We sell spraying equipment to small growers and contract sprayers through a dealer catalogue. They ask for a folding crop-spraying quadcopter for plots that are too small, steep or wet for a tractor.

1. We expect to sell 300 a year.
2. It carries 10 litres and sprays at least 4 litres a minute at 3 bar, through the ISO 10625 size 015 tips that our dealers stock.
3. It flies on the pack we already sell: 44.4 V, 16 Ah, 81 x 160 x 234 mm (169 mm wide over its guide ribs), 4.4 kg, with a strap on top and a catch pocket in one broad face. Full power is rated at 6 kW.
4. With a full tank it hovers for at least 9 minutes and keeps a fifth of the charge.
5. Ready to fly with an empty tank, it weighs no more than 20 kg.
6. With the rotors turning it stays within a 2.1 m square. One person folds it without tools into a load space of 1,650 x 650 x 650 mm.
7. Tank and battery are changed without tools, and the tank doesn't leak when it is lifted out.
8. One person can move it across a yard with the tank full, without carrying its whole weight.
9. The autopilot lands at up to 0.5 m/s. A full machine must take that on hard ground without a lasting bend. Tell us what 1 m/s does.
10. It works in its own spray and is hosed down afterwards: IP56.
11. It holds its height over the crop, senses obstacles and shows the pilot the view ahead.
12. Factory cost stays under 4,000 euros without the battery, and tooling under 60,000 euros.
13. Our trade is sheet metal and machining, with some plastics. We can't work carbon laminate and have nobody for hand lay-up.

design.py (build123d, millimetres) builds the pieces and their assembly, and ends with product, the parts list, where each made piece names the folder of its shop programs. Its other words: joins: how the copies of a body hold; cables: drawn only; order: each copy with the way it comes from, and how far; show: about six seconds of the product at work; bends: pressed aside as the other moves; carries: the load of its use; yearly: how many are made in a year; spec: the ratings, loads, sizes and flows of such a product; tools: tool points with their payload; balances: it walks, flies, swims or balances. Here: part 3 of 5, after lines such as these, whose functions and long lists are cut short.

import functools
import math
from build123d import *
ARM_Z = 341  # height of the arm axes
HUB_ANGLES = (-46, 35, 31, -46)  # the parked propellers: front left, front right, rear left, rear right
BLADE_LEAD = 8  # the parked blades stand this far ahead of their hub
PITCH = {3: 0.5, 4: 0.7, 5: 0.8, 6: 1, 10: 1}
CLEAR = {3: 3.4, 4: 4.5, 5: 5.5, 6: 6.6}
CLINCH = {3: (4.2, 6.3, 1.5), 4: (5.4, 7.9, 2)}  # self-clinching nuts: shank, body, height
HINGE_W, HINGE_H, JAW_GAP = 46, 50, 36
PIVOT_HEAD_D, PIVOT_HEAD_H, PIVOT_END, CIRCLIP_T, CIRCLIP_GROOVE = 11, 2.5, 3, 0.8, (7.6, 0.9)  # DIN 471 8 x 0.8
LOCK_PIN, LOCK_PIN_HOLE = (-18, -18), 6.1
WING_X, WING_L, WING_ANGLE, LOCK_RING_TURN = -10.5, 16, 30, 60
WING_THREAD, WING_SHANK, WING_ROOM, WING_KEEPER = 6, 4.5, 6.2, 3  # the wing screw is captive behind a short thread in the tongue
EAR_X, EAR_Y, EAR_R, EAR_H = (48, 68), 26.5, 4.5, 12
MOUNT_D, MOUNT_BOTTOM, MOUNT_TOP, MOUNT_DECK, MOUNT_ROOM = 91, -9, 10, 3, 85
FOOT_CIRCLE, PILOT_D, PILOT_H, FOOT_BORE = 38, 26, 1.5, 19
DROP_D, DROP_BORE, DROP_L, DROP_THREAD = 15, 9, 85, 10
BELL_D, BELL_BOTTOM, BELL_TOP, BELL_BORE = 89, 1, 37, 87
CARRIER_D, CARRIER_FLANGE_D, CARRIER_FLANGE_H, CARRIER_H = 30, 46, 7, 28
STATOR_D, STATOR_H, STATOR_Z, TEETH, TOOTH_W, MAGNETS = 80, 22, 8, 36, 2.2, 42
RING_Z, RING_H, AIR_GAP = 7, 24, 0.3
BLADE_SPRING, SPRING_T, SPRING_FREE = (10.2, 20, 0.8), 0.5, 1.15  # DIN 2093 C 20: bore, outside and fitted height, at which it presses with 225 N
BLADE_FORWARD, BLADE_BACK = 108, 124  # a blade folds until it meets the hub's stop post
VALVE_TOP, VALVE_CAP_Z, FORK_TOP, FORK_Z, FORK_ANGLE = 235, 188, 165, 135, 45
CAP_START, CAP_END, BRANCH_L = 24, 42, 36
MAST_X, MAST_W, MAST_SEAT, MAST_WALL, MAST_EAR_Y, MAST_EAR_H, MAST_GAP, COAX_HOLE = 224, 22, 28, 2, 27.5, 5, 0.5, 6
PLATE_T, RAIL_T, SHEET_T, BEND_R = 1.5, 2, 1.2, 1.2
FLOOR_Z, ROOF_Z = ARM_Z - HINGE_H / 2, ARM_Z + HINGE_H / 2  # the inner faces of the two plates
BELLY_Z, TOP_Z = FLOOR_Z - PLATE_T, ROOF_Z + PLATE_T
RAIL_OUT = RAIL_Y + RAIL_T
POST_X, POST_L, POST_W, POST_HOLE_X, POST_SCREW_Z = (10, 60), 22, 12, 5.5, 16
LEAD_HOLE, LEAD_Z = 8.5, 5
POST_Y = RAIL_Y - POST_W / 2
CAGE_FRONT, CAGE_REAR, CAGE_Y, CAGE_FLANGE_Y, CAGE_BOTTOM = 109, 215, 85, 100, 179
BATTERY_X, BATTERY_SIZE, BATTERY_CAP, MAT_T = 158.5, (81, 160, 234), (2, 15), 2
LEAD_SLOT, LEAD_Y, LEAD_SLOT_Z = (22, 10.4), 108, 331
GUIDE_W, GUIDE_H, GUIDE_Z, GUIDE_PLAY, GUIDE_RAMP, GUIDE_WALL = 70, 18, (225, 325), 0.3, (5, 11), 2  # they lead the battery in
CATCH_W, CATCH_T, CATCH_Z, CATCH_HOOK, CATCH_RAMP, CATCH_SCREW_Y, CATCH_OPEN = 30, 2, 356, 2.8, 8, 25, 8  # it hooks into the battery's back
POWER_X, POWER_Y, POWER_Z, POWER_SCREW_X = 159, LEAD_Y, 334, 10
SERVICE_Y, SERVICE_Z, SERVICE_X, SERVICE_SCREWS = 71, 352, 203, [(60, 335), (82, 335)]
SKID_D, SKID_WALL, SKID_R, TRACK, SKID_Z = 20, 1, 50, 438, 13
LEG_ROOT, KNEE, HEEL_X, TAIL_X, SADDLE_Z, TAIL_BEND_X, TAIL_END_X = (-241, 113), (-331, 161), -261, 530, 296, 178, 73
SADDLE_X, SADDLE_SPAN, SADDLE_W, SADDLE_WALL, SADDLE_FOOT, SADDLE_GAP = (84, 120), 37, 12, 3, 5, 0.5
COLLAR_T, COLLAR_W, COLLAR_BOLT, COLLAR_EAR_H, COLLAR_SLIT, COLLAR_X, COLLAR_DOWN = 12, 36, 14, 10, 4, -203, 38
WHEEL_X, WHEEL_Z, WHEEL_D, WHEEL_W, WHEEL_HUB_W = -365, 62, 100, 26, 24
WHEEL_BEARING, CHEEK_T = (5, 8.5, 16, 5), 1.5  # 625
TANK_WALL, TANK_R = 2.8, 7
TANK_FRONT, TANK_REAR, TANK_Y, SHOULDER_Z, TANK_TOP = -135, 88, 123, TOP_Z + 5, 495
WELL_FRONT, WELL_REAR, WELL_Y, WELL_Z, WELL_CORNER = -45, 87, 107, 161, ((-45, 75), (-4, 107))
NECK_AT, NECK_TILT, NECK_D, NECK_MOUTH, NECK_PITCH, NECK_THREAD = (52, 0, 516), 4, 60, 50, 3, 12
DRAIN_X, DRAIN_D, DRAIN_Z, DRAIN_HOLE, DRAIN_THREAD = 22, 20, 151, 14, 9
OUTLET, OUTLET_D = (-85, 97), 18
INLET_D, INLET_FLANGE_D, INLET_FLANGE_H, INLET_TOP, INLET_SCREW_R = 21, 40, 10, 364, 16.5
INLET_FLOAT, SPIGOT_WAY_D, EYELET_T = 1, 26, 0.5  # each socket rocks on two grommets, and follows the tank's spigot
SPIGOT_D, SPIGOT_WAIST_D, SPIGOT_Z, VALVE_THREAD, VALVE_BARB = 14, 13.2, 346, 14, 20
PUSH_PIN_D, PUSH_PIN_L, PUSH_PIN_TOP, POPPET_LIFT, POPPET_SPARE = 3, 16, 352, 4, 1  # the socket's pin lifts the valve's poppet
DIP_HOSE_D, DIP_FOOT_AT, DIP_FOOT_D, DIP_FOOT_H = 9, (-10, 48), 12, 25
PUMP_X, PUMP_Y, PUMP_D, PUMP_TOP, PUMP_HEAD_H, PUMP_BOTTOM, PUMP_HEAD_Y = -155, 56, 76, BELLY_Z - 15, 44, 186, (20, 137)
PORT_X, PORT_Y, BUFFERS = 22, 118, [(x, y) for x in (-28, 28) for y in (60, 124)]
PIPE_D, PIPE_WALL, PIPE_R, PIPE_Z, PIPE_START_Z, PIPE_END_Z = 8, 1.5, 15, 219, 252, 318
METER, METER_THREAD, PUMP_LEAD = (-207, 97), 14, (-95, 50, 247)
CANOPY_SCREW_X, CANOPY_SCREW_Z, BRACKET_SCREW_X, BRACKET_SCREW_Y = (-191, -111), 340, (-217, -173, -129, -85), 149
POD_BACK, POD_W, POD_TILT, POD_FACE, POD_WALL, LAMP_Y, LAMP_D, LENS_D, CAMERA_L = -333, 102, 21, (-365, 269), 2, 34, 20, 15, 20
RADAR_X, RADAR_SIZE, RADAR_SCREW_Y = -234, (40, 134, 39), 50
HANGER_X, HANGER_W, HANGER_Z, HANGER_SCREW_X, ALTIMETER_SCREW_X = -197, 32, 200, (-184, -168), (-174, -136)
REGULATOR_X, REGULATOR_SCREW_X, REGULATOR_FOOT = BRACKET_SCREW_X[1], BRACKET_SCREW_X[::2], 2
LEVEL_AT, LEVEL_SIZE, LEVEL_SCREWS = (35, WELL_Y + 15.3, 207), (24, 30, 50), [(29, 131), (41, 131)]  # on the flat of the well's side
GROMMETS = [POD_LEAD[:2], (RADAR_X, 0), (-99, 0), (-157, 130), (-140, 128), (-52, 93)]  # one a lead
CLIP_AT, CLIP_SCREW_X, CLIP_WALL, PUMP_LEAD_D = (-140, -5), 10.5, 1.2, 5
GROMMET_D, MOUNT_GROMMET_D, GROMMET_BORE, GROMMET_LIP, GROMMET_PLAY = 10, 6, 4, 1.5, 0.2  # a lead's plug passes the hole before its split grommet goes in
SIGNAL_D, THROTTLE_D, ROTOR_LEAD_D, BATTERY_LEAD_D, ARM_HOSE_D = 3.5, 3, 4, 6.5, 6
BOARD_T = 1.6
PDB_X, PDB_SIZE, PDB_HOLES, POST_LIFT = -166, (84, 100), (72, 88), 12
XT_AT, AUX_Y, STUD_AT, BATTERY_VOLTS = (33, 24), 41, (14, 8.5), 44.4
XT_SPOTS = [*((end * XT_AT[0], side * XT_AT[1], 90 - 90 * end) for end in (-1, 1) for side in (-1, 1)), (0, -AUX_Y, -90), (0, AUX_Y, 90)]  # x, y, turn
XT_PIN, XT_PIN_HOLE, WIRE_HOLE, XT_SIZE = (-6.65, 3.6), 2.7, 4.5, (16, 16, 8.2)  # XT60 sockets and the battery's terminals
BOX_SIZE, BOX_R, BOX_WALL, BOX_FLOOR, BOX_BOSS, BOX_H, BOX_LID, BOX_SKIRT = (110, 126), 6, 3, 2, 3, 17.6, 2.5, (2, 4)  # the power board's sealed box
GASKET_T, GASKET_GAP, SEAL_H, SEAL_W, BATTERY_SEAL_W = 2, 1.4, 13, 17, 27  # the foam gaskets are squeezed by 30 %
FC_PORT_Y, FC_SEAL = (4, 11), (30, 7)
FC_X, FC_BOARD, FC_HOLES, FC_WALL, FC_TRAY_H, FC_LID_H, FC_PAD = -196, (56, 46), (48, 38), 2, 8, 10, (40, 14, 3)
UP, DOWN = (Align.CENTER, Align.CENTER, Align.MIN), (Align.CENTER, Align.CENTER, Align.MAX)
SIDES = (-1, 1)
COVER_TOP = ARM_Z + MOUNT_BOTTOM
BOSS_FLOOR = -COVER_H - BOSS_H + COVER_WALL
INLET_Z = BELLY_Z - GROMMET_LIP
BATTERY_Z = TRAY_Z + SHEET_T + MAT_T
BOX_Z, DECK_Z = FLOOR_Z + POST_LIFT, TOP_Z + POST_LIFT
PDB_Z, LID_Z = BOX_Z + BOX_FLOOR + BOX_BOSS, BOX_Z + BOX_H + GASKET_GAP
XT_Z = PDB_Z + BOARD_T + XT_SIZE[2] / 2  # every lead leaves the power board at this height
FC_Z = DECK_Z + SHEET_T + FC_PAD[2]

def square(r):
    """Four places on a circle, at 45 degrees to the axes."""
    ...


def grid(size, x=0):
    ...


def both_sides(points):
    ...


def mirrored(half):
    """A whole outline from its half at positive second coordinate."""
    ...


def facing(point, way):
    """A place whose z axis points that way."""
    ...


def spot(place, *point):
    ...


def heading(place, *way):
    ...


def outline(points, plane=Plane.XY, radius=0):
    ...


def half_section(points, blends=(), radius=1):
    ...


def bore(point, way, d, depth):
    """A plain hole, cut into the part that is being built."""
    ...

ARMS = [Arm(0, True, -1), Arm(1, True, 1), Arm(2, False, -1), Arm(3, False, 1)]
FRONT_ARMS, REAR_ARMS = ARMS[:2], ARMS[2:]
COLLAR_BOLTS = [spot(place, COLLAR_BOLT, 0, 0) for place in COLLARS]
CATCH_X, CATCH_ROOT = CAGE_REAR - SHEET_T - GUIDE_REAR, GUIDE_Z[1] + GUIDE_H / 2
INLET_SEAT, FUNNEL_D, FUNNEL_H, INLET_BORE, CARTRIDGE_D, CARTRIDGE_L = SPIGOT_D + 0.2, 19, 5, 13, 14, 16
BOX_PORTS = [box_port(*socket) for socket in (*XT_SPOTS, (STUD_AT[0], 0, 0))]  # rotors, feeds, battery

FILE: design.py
def make_power_tray():
    """Each plug goes in through a notch, which its seal then fills."""
    with BuildPart() as tray:
        with BuildSketch():
            RectangleRounded(*BOX_SIZE, BOX_R)
        extrude(amount=BOX_H)
        with BuildSketch(Plane.XY.offset(BOX_FLOOR)):
            RectangleRounded(BOX_SIZE[0] - 2 * BOX_WALL, BOX_SIZE[1] - 2 * BOX_WALL, BOX_R - BOX_WALL)
        extrude(amount=BOX_H, mode=Mode.SUBTRACT)
        with Locations(*grid(PDB_HOLES)):
            Cylinder(4, BOX_FLOOR + BOX_BOSS, align=UP)
            Cylinder(CLEAR[3] / 2, BOX_H, align=UP, mode=Mode.SUBTRACT)
        for port, width in zip(BOX_PORTS, (*[SEAL_W] * len(XT_SPOTS), BATTERY_SEAL_W)):
            with Locations(port * Pos(0, BOX_Z + BOX_H - XT_Z, 0)):
                Box(width, SEAL_H, BOX_WALL, align=(Align.CENTER, Align.MAX, Align.MIN), mode=Mode.SUBTRACT)
    return tray.part


def make_power_lid():
    """Its underside lies on z = 0; the skirt sheds drips, and the pillars stop on the board."""
    (wall, drop), pillar = BOX_SKIRT, LID_Z - PDB_Z - BOARD_T
    with BuildPart() as lid:
        with BuildSketch(Plane.XY.offset(-drop)) as inside:
            RectangleRounded(BOX_SIZE[0] + 0.6, BOX_SIZE[1] + 0.6, BOX_R + 0.3)
            offset(amount=wall)
        extrude(amount=drop + BOX_LID)
        with BuildSketch(Plane.XY.offset(-drop)):
            add(inside.sketch_local)
            offset(amount=-wall)
        extrude(amount=drop, mode=Mode.SUBTRACT)
        with Locations(*grid(PDB_HOLES)):
            Cylinder(3.5, pillar, align=DOWN)
            Cylinder(CLEAR[3] / 2, 2 * pillar, mode=Mode.SUBTRACT)
    return lid.part


def board_outline(size):
    with BuildSketch() as plan:
        RectangleRounded(*size, 2)
    return plan.sketch


def board(size, holes):
    with BuildPart() as piece:
        extrude(board_outline(size), BOARD_T)
        for x, y in grid(holes):
            bore((x, y, 0), (0, 0, 1), 3.2, BOARD_T)
    return piece.part


def make_controller_board():
    return board(FC_BOARD, FC_HOLES)


def socket_pins(x, y, turn):
    """Minus (pin 1 of an XT60), then plus."""
    return [tuple(spot(Pos(x, y) * Rot(0, 0, turn), XT_PIN[0], s * XT_PIN[1], 0))[:2] for s in SIDES]


def make_power_board():
    with BuildPart() as piece:
        add(board(PDB_SIZE, PDB_HOLES))
        with BuildSketch():
            with Locations(*[pin for socket in XT_SPOTS for pin in socket_pins(*socket)]):
                Circle(XT_PIN_HOLE / 2)
            with Locations(*[(STUD_AT[0], s * STUD_AT[1]) for s in SIDES]):
                Circle(WIRE_HOLE / 2)
        extrude(amount=BOARD_T, mode=Mode.SUBTRACT)
    return piece.part


# ---- Standard parts
def hex_socket(top, across, depth):
    with BuildSketch(Plane.XY.offset(top)) as socket:
        RegularPolygon(across / 2, 6, major_radius=False)
    extrude(socket.sketch, -depth, mode=Mode.SUBTRACT)


def shank(m, length):
    tip = 0.12 * m
    return [(0, -length), (m / 2 - tip, -length), (m / 2, tip - length), (m / 2, 0)]


def cap_screw(m, length):
    """ISO 4762"""
    head, key = {3: (5.5, 2.5), 4: (7, 3), 5: (8.5, 4)}[m]
    with BuildPart() as screw:
        revolve(half_section([*shank(m, length), (head / 2, 0), (head / 2, 0.9 * m), (0.45 * head, m), (0, m)]), Axis.Z)
        hex_socket(m, key, 0.55 * m)
    return screw.part


def button_screw(m, length):
    """ISO 7380"""
    head, height, key = {3: (5.7, 1.65, 2), 4: (7.6, 2.2, 2.5), 5: (9.5, 2.75, 3)}[m]
    with BuildPart() as screw:
        with BuildSketch(Plane.XZ):
            with BuildLine():
                Polyline((0.21 * head, height), (0, height), *shank(m, length), (head / 2, 0), (head / 2, 0.15 * height))
                ThreePointArc((head / 2, 0.15 * height), (0.38 * head, 0.68 * height), (0.21 * head, height))
            make_face()
        revolve(axis=Axis.Z)
        hex_socket(height, key, 0.6 * height)
    return screw.part


def tapping_screw(length):
    """ISO 7049, 2.9"""
    with BuildPart() as screw:
        revolve(half_section([(0, -length), (0.3, -length), (1.45, 2.3 - length), (1.45, 0), (2.75, 0), (2.75, 1.4), (1.8, 2.4), (0, 2.4)]), Axis.Z)
        with Locations((0, 0, 2.4)):
            Box(3, 0.7, 1.3, align=DOWN, mode=Mode.SUBTRACT)
            Box(0.7, 3, 1.3, align=DOWN, mode=Mode.SUBTRACT)
    return screw.part


def lock_nut(m):
    """ISO 10511"""
    across, hexagon, height = {3: (5.5, 2.4, 4), 4: (7, 3.2, 5), 5: (8, 4.7, 6.2)}[m]
    with BuildPart() as nut:
        with BuildSketch():
            RegularPolygon(across / 2, 6, major_radius=False)
        extrude(amount=hexagon)
        Cylinder(0.47 * across, height, align=UP)
        Cylinder(m / 2, height, align=UP, mode=Mode.SUBTRACT)
    return nut.part


def ring(inside, outside, height):
    with BuildPart() as piece:
        Cylinder(outside / 2, height, align=UP)
        Cylinder(inside / 2, height, align=UP, mode=Mode.SUBTRACT)
    return piece.part


def turned(profile):
    with BuildPart() as piece:
        revolve(half_section(profile), Axis.Z)
    return piece.part


def dowel(d, length):
    """ISO 2338"""
    end = d / 10
    return turned([(0, 0), (d / 2 - end, 0), (d / 2, end), (d / 2, length - end), (d / 2 - end, length), (0, length)])


def set_screw(m, length):
    """ISO 4026"""
    with BuildPart() as screw:
        revolve(half_section([*shank(m, length), (0, 0)]), Axis.Z)
        hex_socket(0, m / 2, 0.6 * m)
    return screw.part


def make_circlip():
    """DIN 471, sprung into its groove."""
    inner, lugs = CIRCLIP_GROOVE[0] / 2, [(s * 2.1, -5.4) for s in SIDES]
    with BuildPart() as clip:
        with BuildSketch():
            with Locations((0, 0.3)):
                Circle(inner + 1.2)
            with Locations(*lugs):
                RectangleRounded(2.4, 2.8, 0.6)
                Circle(0.6, mode=Mode.SUBTRACT)
            Circle(inner, mode=Mode.SUBTRACT)
            Rectangle(1.8, 2 * inner, align=(Align.CENTER, Align.MAX), mode=Mode.SUBTRACT)
        extrude(amount=CIRCLIP_T)
    return clip.part


def make_blade_spring():
    """Disc spring, drawn as fitted: its inner edge stands on the shim."""
    inside, outside, height = BLADE_SPRING
    return turned([(inside / 2, 0), (outside / 2, height - SPRING_T), (outside / 2, height), (inside / 2, SPRING_T)])


STANDOFF_AF, STANDOFF_THREAD = 5.5, 6


def standoff(length):
    """Hexagon, with M3 in both ends."""
    with BuildPart() as post:
        Cylinder(0.59 * STANDOFF_AF, length, align=UP)
        chamfer(post.edges().filter_by(GeomType.CIRCLE), 0.08 * STANDOFF_AF)
        with BuildSketch():
            RegularPolygon(STANDOFF_AF / 2, 6, major_radius=False, rotation=30)
        extrude(amount=length, mode=Mode.INTERSECT)
        for z in (0, length - STANDOFF_THREAD):
            bore((0, 0, z), (0, 0, 1), 3, STANDOFF_THREAD)
    return post.part


def make_rivet():
    grip = 2 * SHEET_T
    return turned([(0, 1.3), (1.6, 1.3), (3.35, 0.45), (3.35, 0), (1.6, 0), (1.6, -grip), (2.3, -grip - 0.6), (2.3, -grip - 1.8), (1.5, -grip - 4), (0, -grip - 4)])


def clinch_nut(m):
    neck, body, height = CLINCH[m]
    return turned([(m / 2, -0.9), (neck / 2, -0.9), (neck / 2, 0), (body / 2, 0), (body / 2, height), (m / 2, height)])


def grommet_for(d, flange):
    """For a 1.5 mm panel whose outer face lies on z = 0."""
    with BuildPart() as grommet:
        with Locations((0, 0, GROMMET_LIP / 2), (0, 0, -PLATE_T - GROMMET_LIP / 2)):
            Cylinder(flange / 2, GROMMET_LIP)
        fillet(grommet.edges(), 0.4 * GROMMET_LIP)
        Cylinder(d / 2, PLATE_T, align=DOWN)
        bore((0, 0, GROMMET_LIP), (0, 0, -1), GROMMET_BORE, PLATE_T + 2 * GROMMET_LIP)
        fillet(grommet.edges().filter_by(GeomType.CIRCLE).filter_by(lambda e: abs(e.radius - GROMMET_BORE / 2) < 0.01), 0.2 * GROMMET_LIP)
    return grommet.part


def make_eyelet():
    """Sets the squeeze of a grommet that a screw goes through; its flange lies on z = 0."""
    length = PLATE_T + 2 * GROMMET_LIP
    return turned([(1.55, -length), (GROMMET_BORE / 2, -length), (GROMMET_BORE / 2, 0), (4, 0), (4, EYELET_T), (1.55, EYELET_T)])


def make_slot_grommet():
    """About the middle of the sheet."""
    with BuildPart() as grommet:
        for larger, height, mode in ((2.4, SHEET_T / 2 + 1.5, Mode.ADD), (4, SHEET_T / 2, Mode.SUBTRACT), (-0.2, SHEET_T / 2, Mode.ADD), (-2.6, 3, Mode.SUBTRACT)):
            with BuildSketch():
                SlotOverall(*(size + larger for size in LEAD_SLOT))
            extrude(amount=height, both=True, mode=mode)
    return grommet.part


def make_lead_clip():
    """The lead runs along y; the legs lie on z = 0."""
    r = PUMP_LEAD_D / 2
    with BuildPart() as clip:
        with BuildSketch(Plane.XZ):
            Rectangle(CLIP_SCREW_X + 5, 2 * CLIP_WALL, align=Align.MIN)
            with Locations((0, r + CLIP_WALL)):
                Circle(r + CLIP_WALL)
                Circle(r, mode=Mode.SUBTRACT)
        extrude(amount=5, both=True)
        bore((CLIP_SCREW_X, 0, 0), (0, 0, 1), 4.4, 2 * CLIP_WALL)
    return clip.part


def make_wing_screw():
    """DIN 316, M6, with a waisted shank."""
    neck = WING_THREAD - WING_L
    with BuildPart() as screw:
        revolve(half_section([*shank(6, WING_L)[:3], (3, neck), (WING_SHANK / 2, neck), (WING_SHANK / 2, 0), (6.5, 0), (5.5, 8), (0, 8)]), Axis.Z)
        with BuildSketch(Plane.XZ):
            for s in SIDES:
                add(outline([(s * 2, 1), (s * 9, 3), (s * 17, 10), (s * 14, 22), (s * 4, 18)], radius=2.5))
        extrude(amount=1.65, both=True)
    return screw.part


LOCK_RING_D, LOCK_RING_WIRE, LOCK_EYE_Z = 19, 1.5, 4.2


def make_lock_pin():
    with BuildPart() as pin:
        revolve(half_section([*shank(6, HINGE_H + 6), (4.5, 0), (4.5, 1.5), (3, 1.5), (3, 7), (0, 7)]), Axis.Z)
        with Locations(*[(s * 4.5, 0, 1.5) for s in SIDES]):
            Box(6, 8, 6, align=UP, mode=Mode.SUBTRACT)
        bore((-3, 0, LOCK_EYE_Z), (1, 0, 0), 2.4, 6)
        bore((3, 0, -HINGE_H - 1.4), (-1, 0, 0), 2.6, 1)
        with Locations(facing((1.75, 0, -HINGE_H - 1.4), (1, 0, 0))):  # the spring ball, pressed in
            Sphere(1.2)
    return pin.part


def make_lock_ring():
    with BuildPart() as piece:
        with Locations(Location((0, 0, LOCK_EYE_Z + (LOCK_RING_D - LOCK_RING_WIRE) / 2), (90, 0, 0))):
            Torus((LOCK_RING_D - LOCK_RING_WIRE) / 2, LOCK_RING_WIRE / 2)
    return piece.part


def make_buffer():
    """Rubber mount with a stud below and a tapped hole above."""
    with BuildPart() as buffer:
        revolve(half_section([*shank(4, 8), (6, 0), (6, BELLY_Z - PUMP_TOP), (0, BELLY_Z - PUMP_TOP)]), Axis.Z)
        bore((0, 0, BELLY_Z - PUMP_TOP), (0, 0, -1), 4, 7)
    return buffer.part


# ---- Bought units
@functools.cache
def make_stator_stack():
    with BuildPart() as stack:
        with BuildSketch():
            Circle(STATOR_D / 2)
            Circle(STATOR_D / 2 - 1.3, mode=Mode.SUBTRACT)
            with PolarLocations(STATOR_D / 2, TEETH, start_angle=180 / TEETH):
                Rectangle(6, 2, mode=Mode.SUBTRACT)
            Circle(24)
            Circle(21, mode=Mode.SUBTRACT)
            Circle(CARRIER_D / 2 + 2)
            with PolarLocations(19, 6):
                Rectangle(5, 3)
            with PolarLocations(31.3, TEETH):
                Rectangle(15.4, TOOTH_W)
            Circle(CARRIER_D / 2, mode=Mode.SUBTRACT)
        extrude(amount=STATOR_H)
    return stack.part


def make_stator_winding():
    with BuildPart() as coil:
        extrude(outline(mirrored([(25, 2), (37.8, 3.1)]), Plane.XY.offset(-3)), STATOR_H + 6, dir=(0, 0, 1))
        with Locations((31, 0, 0)):
            Box(20, TOOTH_W, STATOR_H, align=UP, mode=Mode.SUBTRACT)
    with BuildPart() as winding:
        with PolarLocations(0, TEETH):
            add(coil.part)
        with Locations((0, 0, -4)):
            add(ring(52, 62, 2))
    return winding.part


def make_magnet_ring():
    inside = STATOR_D / 2 + AIR_GAP
    with BuildPart() as rotor:
        with BuildSketch():
            Circle(inside + 2)
            Circle(inside, mode=Mode.SUBTRACT)
            with PolarLocations(inside + 1, MAGNETS):
                Rectangle(4, 2, mode=Mode.SUBTRACT)
        extrude(amount=RING_H)
        add(ring(2 * inside + 3.6, BELL_BORE - 0.06, RING_H))
    return rotor.part


ESC_SPAN, ESC_R, ESC_H = 125, (11, 34), 20
BULLET_D, BULLET_L, BULLET_SLEEVE = 4, 8, (5.5, 7)  # small enough to be fed through the bushes of hinge and mount
ESC_SOCKETS = [Rot(0, 0, s * ESC_SPAN) * facing((22.5, 0, -8), (0, s, 0)) for s in SIDES]  # z points out of the flank


def make_motor_controller():
    """Potted sector that hangs from the mount's deck and leaves a wedge for hose and leads."""
    with BuildPart() as esc:
        section = [(ESC_R[0], -ESC_H), (ESC_R[1], -ESC_H), (ESC_R[1], 0), (24, 0), (24, -4), (ESC_R[0], -4)]
        revolve(outline(section, Plane.XZ.rotated((0, 0, -ESC_SPAN))), Axis.Z, 2 * ESC_SPAN)
        for x, y in square(FOOT_CIRCLE / 2)[::3]:  # the motor's screws are reached through these
            bore((x, y, 0), (0, 0, -1), 8.5, ESC_H)
        with Locations(*ESC_SOCKETS):
            Cylinder(BULLET_D / 2, BULLET_L, align=DOWN, mode=Mode.SUBTRACT)
    return esc.part


def make_bullet_plug():
    r, (sleeve, length) = BULLET_D / 2 + 0.04, BULLET_SLEEVE
    return turned([(0, -BULLET_L), (r - 0.5, -BULLET_L), (r, 0.5 - BULLET_L), (r, 0), (sleeve / 2, 0), (sleeve / 2, length), (0, length)])


FITTING_STOP = 1


def make_hose_fitting():
    """Its toothed collet holds the arm's hose, and an O-ring seals it."""
    with BuildPart() as fitting:
        revolve(half_section([(0, -8), (5, -8), (5, 0), (5.5, 0), (5.5, 9), (4.5, 9), (4.5, 11), (0, 11)]), Axis.Z)
        with BuildSketch():
            RegularPolygon(8, 6, major_radius=False)
        extrude(amount=4)
        Cylinder(2, 30, mode=Mode.SUBTRACT)
        bore((0, 0, FITTING_STOP), (0, 0, 1), ARM_HOSE_D, 20)
    return fitting.part


DROP_END = COVER_TOP + BOSS_FLOOR - DROP_L


def make_drip_valve():
    side = Plane((0, 0, VALVE_CAP_Z), x_dir=(1, 0, 0), z_dir=(0, -1, 0))
    with BuildPart() as valve:
        revolve(half_section([(0, FORK_TOP - 10), (8, FORK_TOP - 10), (8, FORK_TOP), (10, FORK_TOP), (10, 215.5), (12, 215.5), (12, 218.5), (10, 218.5), (10, VALVE_TOP), (0, VALVE_TOP)]), Axis.Z)
        revolve(outline([(0, 0), (0, 9), (14, 9), (14, 18), (26, 18), (26, 8), (45, 8), (45, 0)], side), Axis((0, 0, VALVE_CAP_Z), (1, 0, 0)))
        for turn in (0, 90):  # grip ribs of the diaphragm cap
            ribs = Plane(Pos(0, 0, VALVE_CAP_Z) * Rot(turn, 0, 0))
            extrude(outline(mirrored([(25, 17), (40, 9)]), ribs), 1.5, both=True)
        with Locations((12, 0, VALVE_TOP - 3)):  # clamp lug
            Box(8, 8, 6)
        bore((0, 0, VALVE_TOP), (0, 0, -1), DROP_D, VALVE_TOP - DROP_END)
        bore((0, 0, VALVE_TOP), (0, 0, -1), 6, 90)
    return valve.part


def make_nozzle_fork():
    with BuildPart() as fork:
        revolve(half_section([(0, FORK_Z - 4), (9, FORK_Z - 4), (10, FORK_Z + 5), (13.5, 152), (16, 152), (16, FORK_TOP), (0, FORK_TOP)]), Axis.Z)
        with Locations((0, 0, 150)):
            Box(4, 39, 15)
        for s in SIDES:
            with Locations(Pos(0, 0, FORK_Z) * Rot(180 + s * FORK_ANGLE, 0, 0)):
                Cylinder(8.5, BRANCH_L, align=UP)
        for s in SIDES:
            with Locations(Pos(0, 0, FORK_Z) * Rot(180 + s * FORK_ANGLE, 0, 0)):
                Cylinder(2.5, BRANCH_L, align=UP, mode=Mode.SUBTRACT)
        bore((0, 0, FORK_TOP), (0, 0, -1), 16, 10)
        bore((0, 0, FORK_TOP), (0, 0, -1), 6, FORK_TOP - FORK_Z + 2)
    return fork.part


def make_nozzle_cap():
    with BuildPart() as cap:
        revolve(half_section([(0, CAP_START), (14, CAP_START), (15.5, CAP_START + 2), (15.5, CAP_END - 7), (13, CAP_END - 6), (13, CAP_END), (0, CAP_END)]), Axis.Z)
        with Locations((0, 0, CAP_END - 3)):
            Box(3, 42, 16)
        bore((0, 0, CAP_END), (0, 0, 1), 17, 10)
        bore((0, 0, CAP_START), (0, 0, 1), 17, BRANCH_L + 2 - CAP_START)
        bore((0, 0, CAP_START), (0, 0, 1), 13, 30)
    return cap.part


def make_nozzle_tip():
    with BuildPart() as tip:
        revolve(half_section([(2.5, BRANCH_L), (8, BRANCH_L), (8, BRANCH_L + 2), (6.45, BRANCH_L + 2), (6.45, 49), (4.5, 52), (0.5, 52), (0.5, 50), (2.5, 48)]), Axis.Z)
        with Locations((0, 0, 52)):  # the slot that spreads the fan
            Box(1, 12, 3, mode=Mode.SUBTRACT)
    return tip.part


MAST_STUD = [(1.5, 2), (1.5, -7), (5, -7), (5, 0)]


def make_position_antenna():
    with BuildPart() as antenna:
        add(turned([(0, 2), *MAST_STUD, (11, 0), (11, 10), (15.5, 11), (16.5, 13), (16.5, 30), (15.5, 32), (12, 32), (12, 71), (10.5, 73), (0, 73)]))
        with Locations((0, 0, 13)):
            with PolarLocations(16, 6):  # grip ribs
                Box(4, 4, 18, align=UP)
    return antenna.part


def make_radio_antenna():
    return turned([(0, 2), *MAST_STUD, (11.5, 0), (11.5, 17), (6.5, 25), (5, 138), (3.5, 141), (0, 141)])


def make_tube_plug():
    r = SKID_D / 2 - SKID_WALL
    return turned([(0, 2), (r, 2), (r + 0.8, 1), (r + 0.8, 0), (r + 0.04, 0), (r + 0.04, -9), (r - 1, -11), (r - 2, -11), (r - 2, 0), (0, 0)])


def make_wheel_centre():
    r, half = WHEEL_BEARING[2] / 2 - 0.04, WHEEL_HUB_W / 2
    seat = half - WHEEL_BEARING[3]
    return turned(mirrored([(r - 1.5, seat), (r, seat), (r, half), (14, half), (16, 4), (23, 4), (24, half), (27, half)]))


def make_wheel_tyre():
    with BuildPart() as tyre:
        with BuildSketch(Plane.XZ) as section:
            with Locations((27, 0)):
                Rectangle(WHEEL_D / 2 - 27, WHEEL_W, align=(Align.MIN, Align.CENTER))
            fillet(section.vertices().group_by(Axis.X)[-1], 4)
        revolve(axis=Axis.Z)
    return tyre.part


PUMP_PORT_Z, PIPE_GRIP = PUMP_TOP - PUMP_HEAD_H, PIPE_D - 0.1


def make_pump():
    """On its motor's axis, with the head reaching out along +y; the port at -x is the inlet."""
    y0, y1 = (y - PUMP_Y for y in PUMP_HEAD_Y)
    with BuildPart() as pump:
        with BuildSketch(Plane.XY.offset(PUMP_PORT_Z)):
            with Locations((0, (y0 + y1) / 2)):
                RectangleRounded(PUMP_D + 1, y1 - y0, 5)
        extrude(amount=PUMP_HEAD_H)
        with Locations((0, 0, PUMP_BOTTOM)):
            Cylinder(PUMP_D / 2, PUMP_PORT_Z - PUMP_BOTTOM, align=UP)
        with BuildSketch(Plane.XY.offset(PUMP_BOTTOM)):  # flat of the motor case
            with Locations((0, -PUMP_D / 2 - 8)):
                Rectangle(PUMP_D, 20)
        extrude(amount=PUMP_PORT_Z - PUMP_BOTTOM, mode=Mode.SUBTRACT)
        bore((0, 0, PUMP_BOTTOM), (0, 0, 1), 8.06, 101)
        bore((0, 0, PUMP_BOTTOM + 14), (0, 0, 1), 42, 42)
        bore((0, 0, PUMP_PORT_Z + 12), (0, 0, 1), 30, 14)
        for s in SIDES:
            bore((s * PORT_X, PORT_Y - PUMP_Y, PUMP_PORT_Z), (0, 0, 1), 10, 9)  # M10 x 1
            bore((s * PORT_X, PORT_Y - PUMP_Y, PUMP_PORT_Z), (0, 0, 1), 6, 24)
        bore((-PORT_X - 4, PORT_Y - PUMP_Y, PUMP_PORT_Z + 21), (1, 0, 0), 12, 2 * PORT_X + 8)  # valves and diaphragm chamber
        for x, y in BUFFERS:
            bore((x, y - PUMP_Y, PUMP_TOP), (0, 0, -1), 4, 10)
    return pump.part


def make_pump_rotor():
    with BuildPart() as rotor:
        with Locations((0, 0, PUMP_BOTTOM + 1)):
            Cylinder(4, 99.9, align=UP)
        with Locations((0, 0, PUMP_BOTTOM + 14.1)):
            Cylinder(20.5, 41.8, align=UP)
        with Locations((2, 0, PUMP_PORT_Z + 14)):  # the eccentric
            Cylinder(11, 10, align=UP)
    return rotor.part


def make_pipe_fitting():
    """Its collet grips the hose."""
    with BuildPart() as fitting:
        revolve(half_section([(0, -7), (5, -7), (5, 0), (6, 0), (6, 14), (0, 14)]), Axis.Z)
        with BuildSketch():
            RegularPolygon(7, 6, major_radius=False)
        extrude(amount=8)
        Cylinder(3, 40, mode=Mode.SUBTRACT)
        bore((0, 0, PUMP_PORT_Z - PIPE_START_Z), (0, 0, 1), PIPE_GRIP, 20)
    return fitting.part


def make_pipe_cartridge():
    """Its barbs bite into the tank socket, and its collet grips the hose."""
    r, stop = CARTRIDGE_D / 2, PIPE_END_Z - INLET_Z + INLET_FLANGE_H
    barbs = [corner for z in (4, 8, 12) for corner in ((r - 0.4, z), (r + 0.04, z), (r + 0.04, z + 1), (r - 0.4, z + 3.5))]
    return turned([(PIPE_GRIP / 2, 0), (r + 0.04, 0), (r + 0.04, 3), (r - 0.4, 3), *barbs, (r - 0.4, CARTRIDGE_L), (3, CARTRIDGE_L), (3, stop), (PIPE_GRIP / 2, stop)])


METER_TEE, METER_TEE_Z, METER_COLLET, METER_STOP, METER_NUT_H = 52, 34, 15, 5, 4


def make_flow_meter():
    """Stands on z = 0 with its push-in inlet through the plate; the tee's two collets hold the hoses of a front and a rear nozzle."""
    with BuildPart() as meter:
        with Locations((0, 0, -8)):
            Cylinder(METER_THREAD / 2, 27, align=UP)
        Cylinder(9, 2, align=UP)
        with Locations((METER_TEE / 2, 0, 12)):
            Box(METER_TEE, 12, 12)
        with Locations((30, 0, 0)):
            Box(28, 26, 22, align=UP)
        with Locations((METER_TEE, 0, 5)):
            Cylinder(6.5, METER_TEE_Z, align=UP)
        with Locations(facing((METER_TEE, 0, METER_TEE_Z), (1, 0, 0))):
            Cylinder(5.5, 2 * METER_COLLET)
            Cylinder(2, 2 * METER_COLLET, mode=Mode.SUBTRACT)
        for s in SIDES:
            bore((METER_TEE + s * METER_STOP, 0, METER_TEE_Z), (s, 0, 0), ARM_HOSE_D, METER_COLLET)
        bore((0, 0, -8), (0, 0, 1), PIPE_GRIP, PIPE_END_Z - FLOOR_Z + 8)
        bore((0, 0, -8), (0, 0, 1), 6, 23.5)
        bore((0, 0, 12), (1, 0, 0), 5.6, METER_TEE)
        bore((METER_TEE, 0, 8.5), (0, 0, 1), 6, METER_TEE_Z - 6)
    return meter.part


def make_meter_nut():
    with BuildPart() as nut:
        with BuildSketch():
            RegularPolygon(8.5, 6, major_radius=False)
            Circle(METER_THREAD / 2, mode=Mode.SUBTRACT)
        extrude(amount=METER_NUT_H)
    return nut.part


BOSS_FLANGE_H, BOSS_THREAD = 3, 9
SEAL_Z, POPPET_Z = SPIGOT_Z + 3, PUSH_PIN_TOP - SHOULDER_Z
POPPET_BORE, POPPET_HEAD, POPPET_L = 8, 8, 14  # the head stands this far above the poppet's foot


def make_valve_boss():
    """Spin-welded into the tank's shoulder at z = 0."""
    r, top = VALVE_THREAD / 2, BOSS_THREAD - BOSS_FLANGE_H
    return turned([(r, -BOSS_FLANGE_H), (13, -BOSS_FLANGE_H), (13, 0), (OUTLET_D / 2, 0), (OUTLET_D / 2, top), (r, top)])


def make_tank_valve():
    """Screwed into its boss from outside, with the dip hose already on its barb. Only the O-ring's short land fits the socket."""
    tip, seal, r, waist, top = SPIGOT_Z - SHOULDER_Z, SEAL_Z - SHOULDER_Z, SPIGOT_D / 2, SPIGOT_WAIST_D / 2, BOSS_THREAD - BOSS_FLANGE_H
    seat, roof = POPPET_Z + POPPET_HEAD - POPPET_LIFT, POPPET_Z + POPPET_L + POPPET_SPARE
    outside = [(r - 1.2, tip), (r, seal - 1.6), (r, seal - 1), (r - 1.1, seal - 1), (r - 1.1, seal + 1), (r, seal + 1), (r, seal + 1.8), (waist, seal + 2.5),
               (waist, -BOSS_FLANGE_H), (VALVE_THREAD / 2, -BOSS_FLANGE_H), (VALVE_THREAD / 2, top), (3, top), (3, VALVE_BARB - 5), (3.6, VALVE_BARB - 5), (2.9, VALVE_BARB)]
    inside = [(2.25, VALVE_BARB), (2.25, roof), (5.4, roof), (5.4, seat), (POPPET_BORE / 2, seat), (POPPET_BORE / 2, tip)]
    with BuildPart() as valve:
        revolve(half_section([*outside, *inside]), Axis.Z)
        with BuildSketch(Plane.XY.offset(-BOSS_FLANGE_H)):
            RegularPolygon(8.5, 6, major_radius=False)
            Circle(waist - 0.5, mode=Mode.SUBTRACT)
        extrude(amount=-3)
    return valve.part


def make_valve_poppet():
    """Drawn lifted by the socket's pin; a spring in the valve shuts it when the tank is taken out."""
    with BuildPart() as poppet:
        with BuildSketch(Plane.XY.offset(POPPET_Z)):
            for turn in (0, 90):
                Rectangle(POPPET_BORE, 1, rotation=turn)
            Circle(POPPET_BORE / 2 - 0.1, mode=Mode.INTERSECT)
        extrude(amount=POPPET_L)
        with Locations((0, 0, POPPET_Z + POPPET_HEAD)):
            Cylinder(POPPET_BORE / 2 + 0.5, 2, align=UP)
    return poppet.part


def make_dip_foot():
    """It sinks the dip hose's end to the floor, and is slim enough to pass through the valve's boss."""
    r, body = DIP_FOOT_D / 2, DIP_FOOT_H - 10
    with BuildPart() as foot:
        revolve(half_section([(2.25, 0), (r, 0), (r, body), (3, body), (3, DIP_FOOT_H - 4), (3.6, DIP_FOOT_H - 4), (2.9, DIP_FOOT_H), (2.25, DIP_FOOT_H)]), Axis.Z)
        for turn in (0, 90):
            Box(2 * r, 3, 3, rotation=(0, 0, turn), align=UP, mode=Mode.SUBTRACT)
    return foot.part


def make_drain_fitting():
    """Spin-welded under the tank's floor at z = 0."""
    tip, r = DRAIN_Z - WELL_Z, DRAIN_D / 2
    return turned([(5, tip), (r, tip), (r, tip + DRAIN_THREAD), (13, tip + DRAIN_THREAD), (13, 0), (DRAIN_HOLE / 2 - 0.1, 0), (DRAIN_HOLE / 2 - 0.1, TANK_WALL), (5, TANK_WALL)])


def make_valve_seal():
    with BuildPart() as seal:
        Torus(11.6 / 2 + 0.75, 0.75)
    return seal.part


def screw_cap(outside, thread, height, depth, ribs):
    """Drawn with its mouth down and its inner floor on z = 0."""
    with BuildPart() as cap:
        revolve(half_section([(0, 0), (thread / 2, 0), (thread / 2, -depth), (outside / 2, -depth), (outside / 2, height - depth - 1), (outside / 2 - 1, height - depth), (0, height - depth)]), Axis.Z)
        with PolarLocations(outside / 2 + 0.4, ribs):
            with Locations((0, 0, 2 - depth)):
                Cylinder(1, height, align=UP, mode=Mode.SUBTRACT)
    return cap.part


STRAINER_RIM = 1.5


def make_filler_cap():
    with BuildPart() as cap:
        add(screw_cap(66, NECK_D, 16, NECK_THREAD + STRAINER_RIM, 24))
        Cylinder(0.75, 10, mode=Mode.SUBTRACT)  # vent
    return cap.part


def make_drain_cap():
    return screw_cap(27, DRAIN_D, 11, DRAIN_THREAD - 0.5, 12)


def make_strainer():
    with BuildPart() as basket:
        revolve(half_section([(0, -40), (21, -40), (24.5, 0), (28, 0), (28, STRAINER_RIM), (23.5, STRAINER_RIM), (20, -39), (0, -39)]), Axis.Z)
        with Locations((0, 0, -40)):
            with GridLocations(6, 0, 5, 1):
                Box(3, 24, 4, mode=Mode.SUBTRACT)
    return basket.part


def make_battery():
    (length, width, height), (step, cap) = BATTERY_SIZE, BATTERY_CAP
    with BuildPart() as battery:
        with BuildSketch():
            RectangleRounded(length, width, 6)
        extrude(amount=height - cap)
        chamfer(battery.edges().group_by(Axis.Z)[0], 3)
        with BuildSketch(Plane.XY.offset(height - cap)):
            RectangleRounded(length - 2 * step, width - 2 * step, 6 - step)
        extrude(amount=cap)
        chamfer(battery.edges().group_by(Axis.Z)[-1], 1.5)
        with Locations(*[(s * (length / 2 - step), 0, height) for s in SIDES]):  # finger recesses
            Box(6, 90, cap, align=DOWN, mode=Mode.SUBTRACT)
        with Locations(*[(s * 11, 0, height) for s in SIDES]):  # seams beside the strap
            Box(1, width, 1, align=DOWN, mode=Mode.SUBTRACT)
        with Locations((0, 0, height)):  # well under the strap
            Box(18, 84, 5, align=DOWN, mode=Mode.SUBTRACT)
        with Locations((length / 2, 0, CATCH_Z - GUIDE_PLAY - BATTERY_Z)):  # pocket for the catch
            Box(2 * CATCH_HOOK, CATCH_W + 2, CATCH_RAMP + 2, align=UP, mode=Mode.SUBTRACT)
        with Locations(*[(x, y, 20) for x, y in grid((length - 22, width))]):  # guide ribs
            Box(5, 2 * CAGE_Y - width - 0.6, 190, align=UP)
        with BuildSketch(Plane.XZ):  # the cells show through the case
            with Locations((0, 88)):
                RectangleRounded(48, 80, 8)
        extrude(amount=width / 2 + 1, both=True)
        with BuildSketch(Plane.YZ):  # carrying strap
            with BuildLine():
                ThreePointArc((-55, height - 1), (0, height + 10), (55, height - 1))
                Line((55, height - 1), (42, height - 1))
                ThreePointArc((42, height - 1), (0, height + 7), (-42, height - 1))
                Line((-42, height - 1), (-55, height - 1))
            make_face()
        extrude(amount=9, both=True)
        with Locations(*[(27, y, height) for y in (18, 6, -6, -18)]):  # charge lamps
            Cylinder(1.5, 2, mode=Mode.SUBTRACT)
        with Locations((27, -32, height)):  # button
            Cylinder(5, 2)
    return battery.part


PLUG_SIZE, PLUG_DEPTH, PLUG_H, POWER_SOCKET = (28, 12), 12, 10, (36, 31, 26)

def make_power_socket():
    with BuildPart() as socket:
        with Locations((0, CAGE_Y + SHEET_T - POWER_Y, 0)):
            Box(*POWER_SOCKET, align=(Align.CENTER, Align.MIN, Align.MAX))
        Box(PLUG_SIZE[0] + 0.2, PLUG_SIZE[1] + 0.2, PLUG_DEPTH, align=DOWN, mode=Mode.SUBTRACT)
        for s in SIDES:
            bore((s * POWER_SCREW_X, CAGE_Y + SHEET_T - POWER_Y, -20), (0, 1, 0), 3, 8)
    return socket.part


def make_power_plug():
    with BuildPart() as plug:
        with Locations((0, 0, -PLUG_DEPTH)):
            Box(*PLUG_SIZE, PLUG_DEPTH, align=UP)
        with BuildSketch():
            SlotOverall(PLUG_SIZE[0] + 4, PLUG_SIZE[1] + 3)
        extrude(amount=PLUG_H)
    return plug.part


def make_service_socket():
    with BuildPart() as socket:
        Box(14, 38, 38, align=(Align.MIN, Align.CENTER, Align.MAX))
        with Locations(*[(7.5, s * 9, 0) for s in SIDES]):
            Cylinder(5.5, 3, align=UP)
        for y, z in SERVICE_SCREWS:
            bore((0, y - SERVICE_Y, z - TOP_Z + 2), (1, 0, 0), 3, 8)
    return socket.part


def cased_unit(size, holes=()):
    """An electronics module that stands on z = 0, with M3 holes in its top."""
    with BuildPart() as unit:
        with BuildSketch():
            RectangleRounded(size[0], size[1], 3)
        extrude(amount=size[2])
        chamfer(unit.edges().group_by(Axis.Z)[0 if holes else -1], 1)
        for x, y in holes:
            bore((x, y, size[2]), (0, 0, -1), 3, 8)
    return unit.part


def make_obstacle_radar():
    with BuildPart() as radar:
        add(cased_unit(RADAR_SIZE, both_sides([(0, RADAR_SCREW_Y)])))
        bore((0, 0, RADAR_SIZE[2]), (0, 0, -1), 18, 4)  # recess for its plug
    return radar.part


ALTIMETER_SIZE = (56, 24, 17)


def make_height_radar():
    return cased_unit(ALTIMETER_SIZE, [(x - PUMP_X, 0) for x in ALTIMETER_SCREW_X])


LEVEL_HOLES = [(x - LEVEL_AT[0], y - LEVEL_AT[1]) for x, y in LEVEL_SCREWS]


def make_level_sensor():
    with BuildPart() as sensor:
        add(cased_unit(LEVEL_SIZE, LEVEL_HOLES))
        with Locations(Location((0, -LEVEL_SIZE[1] / 2, LEVEL_SIZE[2]), (45, 0, 0))):  # the tank slides down over this bevel
            Box(LEVEL_SIZE[0], 6, 6, mode=Mode.SUBTRACT)
    return sensor.part


HUB_SIZE, HUB_PORT_Y, HUB_PORT_Z = (26, 47, 24), (-18, -9, 0, 9, 18), (7, 16)


def make_bus_hub():
    """Ten ports face the deck's slot, and two the power module."""
    with BuildPart() as hub:
        add(cased_unit(HUB_SIZE))
        with Locations(*[facing((HUB_SIZE[0] / 2, y, z), (1, 0, 0)) for y in HUB_PORT_Y for z in HUB_PORT_Z],
                       *[facing((0, -HUB_SIZE[1] / 2, z), (0, -1, 0)) for z in HUB_PORT_Z]):
            Cylinder(3.5, 1, align=UP)
            Cylinder(2.5, 1, align=UP, mode=Mode.SUBTRACT)
    return hub.part


REGULATOR_SIZE, REGULATOR_Y = (62, 18, 43), 152


def make_pump_regulator():
    length, width, height = REGULATOR_SIZE
    with BuildPart() as regulator:
        add(cased_unit((length, width, height - REGULATOR_FOOT)))
        with Locations(*[(0, width / 2 + 2.5, 4 + 7.5 * k) for k in range(5)]):  # cooling fins
            Box(length - 6, 7, 2.5)
        for s, x in zip(SIDES, REGULATOR_SCREW_X):  # feet
            with Locations((x - REGULATOR_X - 7 * s, BRACKET_SCREW_Y - REGULATOR_Y, height)):
                Box(24, 10, REGULATOR_FOOT, align=DOWN)
            bore((x - REGULATOR_X, BRACKET_SCREW_Y - REGULATOR_Y, height), (0, 0, -1), CLEAR[3], REGULATOR_FOOT)
    return regulator.part


def make_lamp():
    return turned([(0, -14), (LAMP_D / 2, -14), (LAMP_D / 2, 0), (LAMP_D / 2 - 1, 0.8), (0, 1.5)])


def make_camera():
    return turned([(0, -CAMERA_L), (LENS_D / 2, -CAMERA_L), (LENS_D / 2, 1), (5, 1), (4, -0.5), (0, 0.5)])


def make_board_socket():
    """XT60, lying on the board with its mouth toward +x."""
    with BuildPart() as socket:
        Box(*XT_SIZE, align=UP)
        with Locations((XT_SIZE[0] / 2, 0, XT_SIZE[2] / 2)):
            Box(16, XT_SIZE[1] - 2, XT_SIZE[2] - 2, mode=Mode.SUBTRACT)
    return socket.part


def make_board_plug():
    with BuildPart() as plug:
        with Locations((XT_SIZE[0] / 2, 0, XT_SIZE[2] / 2)):
            Box(16, XT_SIZE[1] - 1.97, XT_SIZE[2] - 1.97)
            Box(9, XT_SIZE[1], XT_SIZE[2], align=(Align.MIN, Align.CENTER, Align.CENTER))
    return plug.part


TERMINAL_D, TERMINAL_L = 7.6, 12


def make_board_terminal():
    """Copper elbow: its pin is soldered in the board, and a battery lead is crimped in its barrel, toward +x."""
    with BuildPart() as terminal:
        Cylinder(TERMINAL_D / 2 + 0.7, XT_SIZE[2], align=UP)
        Cylinder(WIRE_HOLE / 2 - 0.05, BOARD_T + 1, align=DOWN)
        with Locations(facing((0, 0, XT_SIZE[2] / 2), (1, 0, 0))):
            Cylinder(TERMINAL_D / 2, TERMINAL_L, align=UP)
    return terminal.part


# ---- Places of the copies
FLIP, ALONG_Y = Rot(180, 0, 0), Rot(90, 0, 0)
UPRIGHT = Plane.XZ.location  # a flat piece's y becomes the height, and its thickness runs to -y
Z, DOWNWARD = (0, 0, 1), (0, 0, -1)
MASTS = [arm.hinge * Pos(MAST_X, 0, 0) * Rot(turn, 0, 0) for arm in REAR_ARMS for turn in (0, 180)]
MAST_BOLTS = [arm.hinge * Pos(MAST_X, s * MAST_EAR_Y, 0) for arm in REAR_ARMS for s in SIDES]
EARS = [arm.hinge * Pos(x, arm.hand * EAR_Y, 0) for arm in ARMS for x in EAR_X]
LOCKS = [arm.hinge * Pos(LOCK_PIN[0], arm.hand * LOCK_PIN[1], HINGE_H / 2) for arm in ARMS]
WINGS = [arm.turned * Pos(WING_X, -HINGE_W / 2, 0) * ALONG_Y * Rot(0, 0, WING_ANGLE) for arm in ARMS]
WHEELS = [Pos(WHEEL_X, side * TRACK / 2, WHEEL_Z) * Rot(-90 * side, 0, 0) for side in SIDES]  # z points outboard
CHEEK_BOLTS = [Pos(p.X, side * TRACK / 2, p.Z) * Rot(-90 * side, 0, 0) for side in SIDES for p in COLLAR_BOLTS]
CHEEK_OUT = COLLAR_W / 2 + CHEEK_T
PUMPS = [Pos(PUMP_X, side * PUMP_Y, 0) * Rot(0, 0, 90 - 90 * side) for side in SIDES]
XT_PLACES = [Pos(PDB_X + x, y, PDB_Z + BOARD_T) * Rot(0, 0, turn) for x, y, turn in XT_SPOTS]
DECK_TOP, FC_BOARD_Z = DECK_Z + SHEET_T, FC_Z + FC_TRAY_H
RECEIVER_AT, RADIO_AT, MODULE_SIZE = (FC_X, -54), (FC_X, 54), (54, 40, 15)
SUPPLY_AT, HUB_AT, SUPPLY_SIZE = (-266, -30), (-266, 34), (26, 47, 22)
FC_RIM_Z = FC_BOARD_Z + BOARD_T
PLUG_Z = FC_RIM_Z + FC_SEAL[1] / 2
POWER_BOX, TERMINALS = Pos(PDB_X, 0, BOX_Z), [Pos(PDB_X + STUD_AT[0], -s * STUD_AT[1], PDB_Z + BOARD_T) for s in SIDES]  # plus, then minus
OUTLETS, DIP_FEET, DIP_FOOT_Z = both_sides([OUTLET]), both_sides([DIP_FOOT_AT]), WELL_Z + TANK_WALL
LEAD_BUSHES = [(x, side * POST_Y, ARM_Z + s * LEAD_Z) for x in POST_X for side, s in ((-1, 1), (1, -1), (1, 1))]
SADDLE_TOP = RAIL_OUT + SADDLE_GAP + SADDLE_FOOT


def on_rail(side, x, z, y, inward=False):
    return facing((x, side * y, z), (0, -side if inward else side, 0))


def esc_sockets(arm):
    return [arm.motor * Pos(0, 0, -MOUNT_DECK) * socket for socket in ESC_SOCKETS]


# ---- Bodies, joins and joints
def copy(piece, *numbers):
    return [f"{piece}-{n}" for n in numbers or (1,)]


def every(piece, count):
    return copy(piece, *range(1, count + 1))


def share(piece, k, count=1):
    """The k-th lot of count copies, for the k-th arm or side."""
    return copy(piece, *range(k * count + 1, (k + 1) * count + 1))


def one(piece, k):
    return f"{piece}-{k + 1}"


def tube_of(arm):
    return one("Front arm tube" if arm.front else "Rear arm tube", arm.number % 2)


def block_of(arm):
    return one("Front block" if arm.front else "Rear block", arm.number % 2)


def blades_of(arm):
    return share("Blade CW" if arm.clockwise else "Blade CCW", 0 if arm.front else 1, 2)


def lots(k, counts):
    return [name for piece, count in counts.items() for name in share(piece, k, count)]


SKIDS = ["Left skid-1", "Right skid-1"]
SIDE_NAMES = ["left", "right"]
SUCTION, DELIVERY = ["Left suction hose-1", "Right suction hose-1"], ["Left delivery hose-1", "Right delivery hose-1"]
BOX_SEALS = [*every("Rotor seal", 4), *every("Feed seal", 2), "Battery seal-1"]
ON_ARM = {"Arm socket": 1, "Pivot bush": 2, "Cable bush": 1, "Clamp bolt": 2, "Clamp nut": 2, "Key screw": 2, "Cross bolt": 1, "Cross nut": 1, "Motor mount": 1, "Port bush": 1,
          "Stator carrier": 1, "Carrier screw": 4, "Motor bearing outer": 2, "Bearing spacer": 1, "Stator stack": 1, "Stator winding": 1, "Motor controller": 1,
          "Bullet plug": 2, "Mount cover": 1, "Cover screw": 4, "Drop tube": 1, "Hose fitting": 1, "Drip valve": 1, "Nozzle fork": 1, "Nozzle cap": 2, "Nozzle tip": 2}
ON_MAST = {"Coax bush": 2, "Mast clamp": 2, "Mast bolt": 2, "Mast nut": 2, "Position antenna": 1, "Radio antenna": 1}
ON_ROTOR = {"Bell": 1, "Magnet ring": 1, "Motor shaft": 1, "Motor bearing inner": 2, "Shaft sleeve": 1, "Shaft washer": 1, "Shaft screw": 1, "Blade hub": 1, "Hub screw": 4,
            "Blade washer": 4, "Blade shim": 2, "Blade spring": 2, "Blade strap": 1, "Strap screw": 2}


def mechanism():
    bodies = {"frame": ["Bottom plate-1"]}
    joints, stops, drives, followers = [], [], [], []
    for arm, lock, wing in zip(ARMS, LOCKS, WINGS):
        k, name = arm.number, arm.name
        bodies[f"{name} arm"] = [tube_of(arm), *lots(k, ON_ARM), *([] if arm.front else lots(k - 2, ON_MAST))]
        bodies[f"{name} rotor"] = lots(k, ON_ROTOR)
        bodies[f"{name} pin"] = lots(k, {"Lock pin": 1, "Lock ring": 1})
        bodies[f"{name} wing screw"] = share("Wing screw", k)
        first = {**unlocked(arm), f"{name} rotor": parked(arm)}
        if arm.front:
            rear = ARMS[k + 2]
            first = {**unlocked(rear), f"{rear.name} rotor": parked(rear), f"{rear.name} fold": rear.fold, **first}
        joints += [
            {"name": f"{name} pin", "type": "slide", "on": "frame", "moves": f"{name} pin", "at": lock.position, "axis": Z, "range": [0, PIN_OUT], "comes_out": True},
            {"name": f"{name} wing screw", "type": "screw", "on": f"{name} arm", "moves": f"{name} wing screw", "at": wing.position, "axis": heading(wing, *Z),
             "pitch": PITCH[6], "range": [0, WING_OUT], "comes_out": True},
            {"name": f"{name} fold", "type": "hinge", "on": "frame", "moves": f"{name} arm", "at": arm.pivot.position, "axis": [0, 0, arm.hand],
             "range": [0, arm.fold], "after": first},
            {"name": f"{name} rotor", "type": "hinge", "on": f"{name} arm", "moves": f"{name} rotor", "at": arm.motor.position, "axis": [0, 0, -1 if arm.clockwise else 1]}]
        # The wing screw draws the tongue onto the block, and the lock pin backs it up. A folded front arm is held by the same pin, moved to its second hole.
        stops += [{"joint": f"{name} fold", "at": 0, "between": [one("Arm socket", k), block_of(arm)]},
                  {"joint": f"{name} fold", "at": arm.fold, "between": [one("Arm socket", k), block_of(arm)] if arm.front else [tube_of(arm), one("Arm rest", k - 2)]}]
        drives.append({"joint": f"{name} rotor", "by": [one("Stator stack", k), one("Magnet ring", k)], "rated": 3, "peak": 4.6, "speed": 24000})  # 100 KV: 31 A, 48 A
        for letter, blade, bush, washer, place in zip("ab", blades_of(arm), share("Blade bush", k, 2), share("Blade washer", 2 * k + 1, 2), arm.blades):
            bodies[f"{name} blade {letter}"] = [blade, bush]
            joints.append({"name": f"{name} blade {letter}", "type": "hinge", "on": f"{name} rotor", "moves": f"{name} blade {letter}", "at": place.position,
                           "axis": [0, 0, -1 if arm.clockwise else 1], "range": [-BLADE_BACK, BLADE_FORWARD], "holds_by": [washer, blade]})
    for k, name in enumerate(SIDE_NAMES):
        bodies[f"{name} wheel"] = lots(k, {"Wheel centre": 1, "Wheel tyre": 1, "Wheel bearing outer": 2})
        bodies[f"{name} pump"] = share("Pump rotor", k)
        joints += [{"name": f"{name} wheel", "type": "hinge", "on": "frame", "moves": f"{name} wheel", "at": WHEELS[k].position, "axis": [0, 1, 0]},
                   {"name": f"{name} pump", "type": "hinge", "on": "frame", "moves": f"{name} pump", "at": spot(PUMPS[k], 0, 0, PUMP_PORT_Z - 30), "axis": Z}]
        drives.append({"joint": f"{name} pump", "by": [one("Pump", k), one("Pump rotor", k)], "rated": 0.15, "peak": 0.3, "speed": 21000})
    bodies["tank"] = ["Tank-1", "Filler neck-1", "Drain fitting-1", "Filler cap-1", "Strainer-1", "Drain cap-1",
                      *lots(0, {"Valve boss": 2, "Tank valve": 2, "Valve seal": 2, "Dip foot": 2})]
    bodies["battery"] = ["Battery-1", "Power plug-1"]  # the plug hangs on the battery's leads, and is pulled first
    joints += [{"name": "tank", "type": "slide", "on": "frame", "moves": "tank", "at": [DRAIN_X, 0, ARM_Z], "axis": Z, "range": [0, 340], "comes_out": True},
               {"name": "battery", "type": "slide", "on": "frame", "moves": "battery", "at": [BATTERY_X, 0, SADDLE_Z], "axis": Z, "range": [0, 220], "comes_out": True,
                "after": {"battery catch": CATCH_OPEN}, "holds_by": "hand"}]  # lifted by its strap; let go, it drops onto its mats and latches
    stops.append({"joint": "battery", "at": 0, "between": ["Battery-1", "Battery mat-1"]})
    for k, name in enumerate(SIDE_NAMES):
        poppet, travel = one("Valve poppet", k), [-POPPET_LIFT, POPPET_SPARE]
        bodies[f"{name} poppet"] = [poppet]
        joints.append({"name": f"{name} valve", "type": "slide", "on": "tank", "moves": f"{name} poppet", "at": [*OUTLETS[k], PUSH_PIN_TOP], "axis": Z, "range": travel})
        stops += [{"joint": f"{name} valve", "at": end, "between": [poppet, one("Tank valve", k)]} for end in travel]
        followers.append({"joint": f"{name} valve", "between": [poppet, one("Push pin", k)], "toward": -1})
    catch = {"name": "battery catch", "of": "Battery catch-1", "box": [[CATCH_X - 5, -CATCH_W, CATCH_ROOT + 2], [CAGE_REAR, CATCH_W, TOP_Z + 1]],
             "at": [CATCH_X + CATCH_T / 2, 0, CATCH_ROOT], "axis": [0, 1, 0], "range": [0, CATCH_OPEN]}
    return {"bodies": bodies, "joints": joints, "stops": stops, "drives": drives, "followers": followers, "limbs": [catch]}


PIN_OUT, PIN_FREE, WING_OUT, WING_FREE = 60, 50, WING_L * 360, 2400  # six turns free the tongue; the wings are left upright, clear of a folded front arm


def unlocked(arm):
    return {f"{arm.name} pin": PIN_FREE, f"{arm.name} wing screw": WING_FREE}


def parked(arm):
    """The turn that lays a propeller along its arm."""
    turn = (arm.bearing - HUB_ANGLES[arm.number]) * (-1 if arm.clockwise else 1) - BLADE_LEAD
    return turn % 180


def joins():
    found = []

    def join(how, host, guests):
        found.extend([guest, host, how] for guest in guests)

    for arm in ARMS:
        k = arm.number
        join("press", one("Arm socket", k), share("Pivot bush", k, 2))  # sold oversize, and drawn as pressed in
        join("glue", one("Arm socket", k), share("Cable bush", k))
        join("glue", block_of(arm), share("Cable bush", len(ARMS) + k))
        join("press", block_of(arm), share("Block dowel", k, 4))
        join("snap", one("Pivot pin", k), share("Pivot circlip", k))
        join("clamp", one("Arm socket", k), [tube_of(arm)])
        join("glue", one("Motor mount", k), [tube_of(arm), one("Motor controller", k), one("Port bush", k)])
        join("press", one("Stator carrier", k), share("Motor bearing outer", k, 2))
        join("glue", one("Stator carrier", k), share("Stator stack", k))
        join("press", one("Motor shaft", k), share("Bell", k))
        join("glue", one("Bell", k), share("Magnet ring", k))
        for blade, bush in zip(blades_of(arm), share("Blade bush", k, 2)):
            join("press", blade, [bush])  # sold oversize, and drawn as pressed in
        join("press", one("Motor controller", k), share("Bullet plug", k, 2))  # plugged in, and held by its sprung pin
        join("glue", one("Mount cover", k), share("Drop tube", k))
        join("clamp", one("Drop tube", k), share("Drip valve", k))
        if not arm.front:
            join("clamp", tube_of(arm), share("Mast clamp", k - 2, 2))
            join("glue", tube_of(arm), share("Coax bush", k - 2, 2))
    for k, skid_name in enumerate(SKIDS):
        join("clamp", skid_name, lots(k, {"Saddle": 2, "Skid collar": 2}))
        join("press", skid_name, share("Tube plug", k))  # its ribs are drawn as one band
        join("press", one("Wheel centre", k), share("Wheel bearing outer", k, 2))
        join("press", one("Canopy bracket", k), lots(k, {"Clinch nut": 2, "Flange nut": 8}))
        join("press", one("Tank socket", k), lots(k, {"Pipe cartridge": 1, "Push pin": 1}))
        # Toothed collets grip the hoses and O-rings seal them; a hose comes out when its collet is pushed in
        inlet, outlet = share("Pipe fitting", k, 2)
        join("press", SUCTION[k], [one("Pipe cartridge", k), inlet])
        join("press", DELIVERY[k], [one("Flow meter", k), outlet])
    for k in range(len(XT_PLACES)):
        join("solder", "Power board-1", share("Board socket", k))
        join("press", one("Board socket", k), share("Board plug", k))  # plugged in, and held by its sprung pins
    for k, posts in enumerate(((1, 3, 3), (2, 4, 4))):
        for bush, post in zip(share("Lead bush", k, 3), copy("Frame post", *posts)):
            join("glue", post, [bush])
    join("solder", "Power board-1", every("Board terminal", 2))
    join("glue", "Power tray-1", BOX_SEALS)
    join("glue", "Power lid-1", ["Power gasket-1"])
    join("glue", "Controller lid-1", [*every("Controller seal", 2), "Controller gasket-1", "Vent patch-1"])
    join("snap", "Bottom plate-1", [*every("Grommet", len(GROMMETS)), *every("Mount grommet", 4)])
    for k in range(2):
        join("snap", one("Cage side", k), share("Grommet", len(GROMMETS) + k))
    join("snap", "Cage front-1", every("Slot grommet", 2))
    join("glue", "Top plate-1", every("Tank pad", 4))
    join("glue", "Cage front-1", every("Front guide", 2))
    join("glue", "Cage rear-1", ["Rear guide-1"])
    join("glue", "Battery tray-1", every("Battery mat", 2))
    join("glue", "Deck-1", [*every("Damping pad", 2), "Position receiver-1", "Radio-1", "Power module-1", "Bus hub-1"])  # adhesive tape
    join("glue", "Controller tray-1", every("Damping pad", 2))
    join("glue", "Camera pod-1", [*every("Lamp", 2), "Camera-1"])
    join("weld", "Tank-1", [*every("Valve boss", 2), "Filler neck-1", "Drain fitting-1"])
    return found


# ---- Order of assembly
def put(names, way=None, travel=30, **more):
    step = {"put": [names] if isinstance(names, str) else list(names), **more}
    return step if way is None else {**step, "from": [round(v, 6) for v in way], "travel": travel}


def built(name, steps, way, travel):
    """Built aside, then put on as one."""
    return [{"group": name, "steps": steps}, put(f"@{name}", way, travel)]
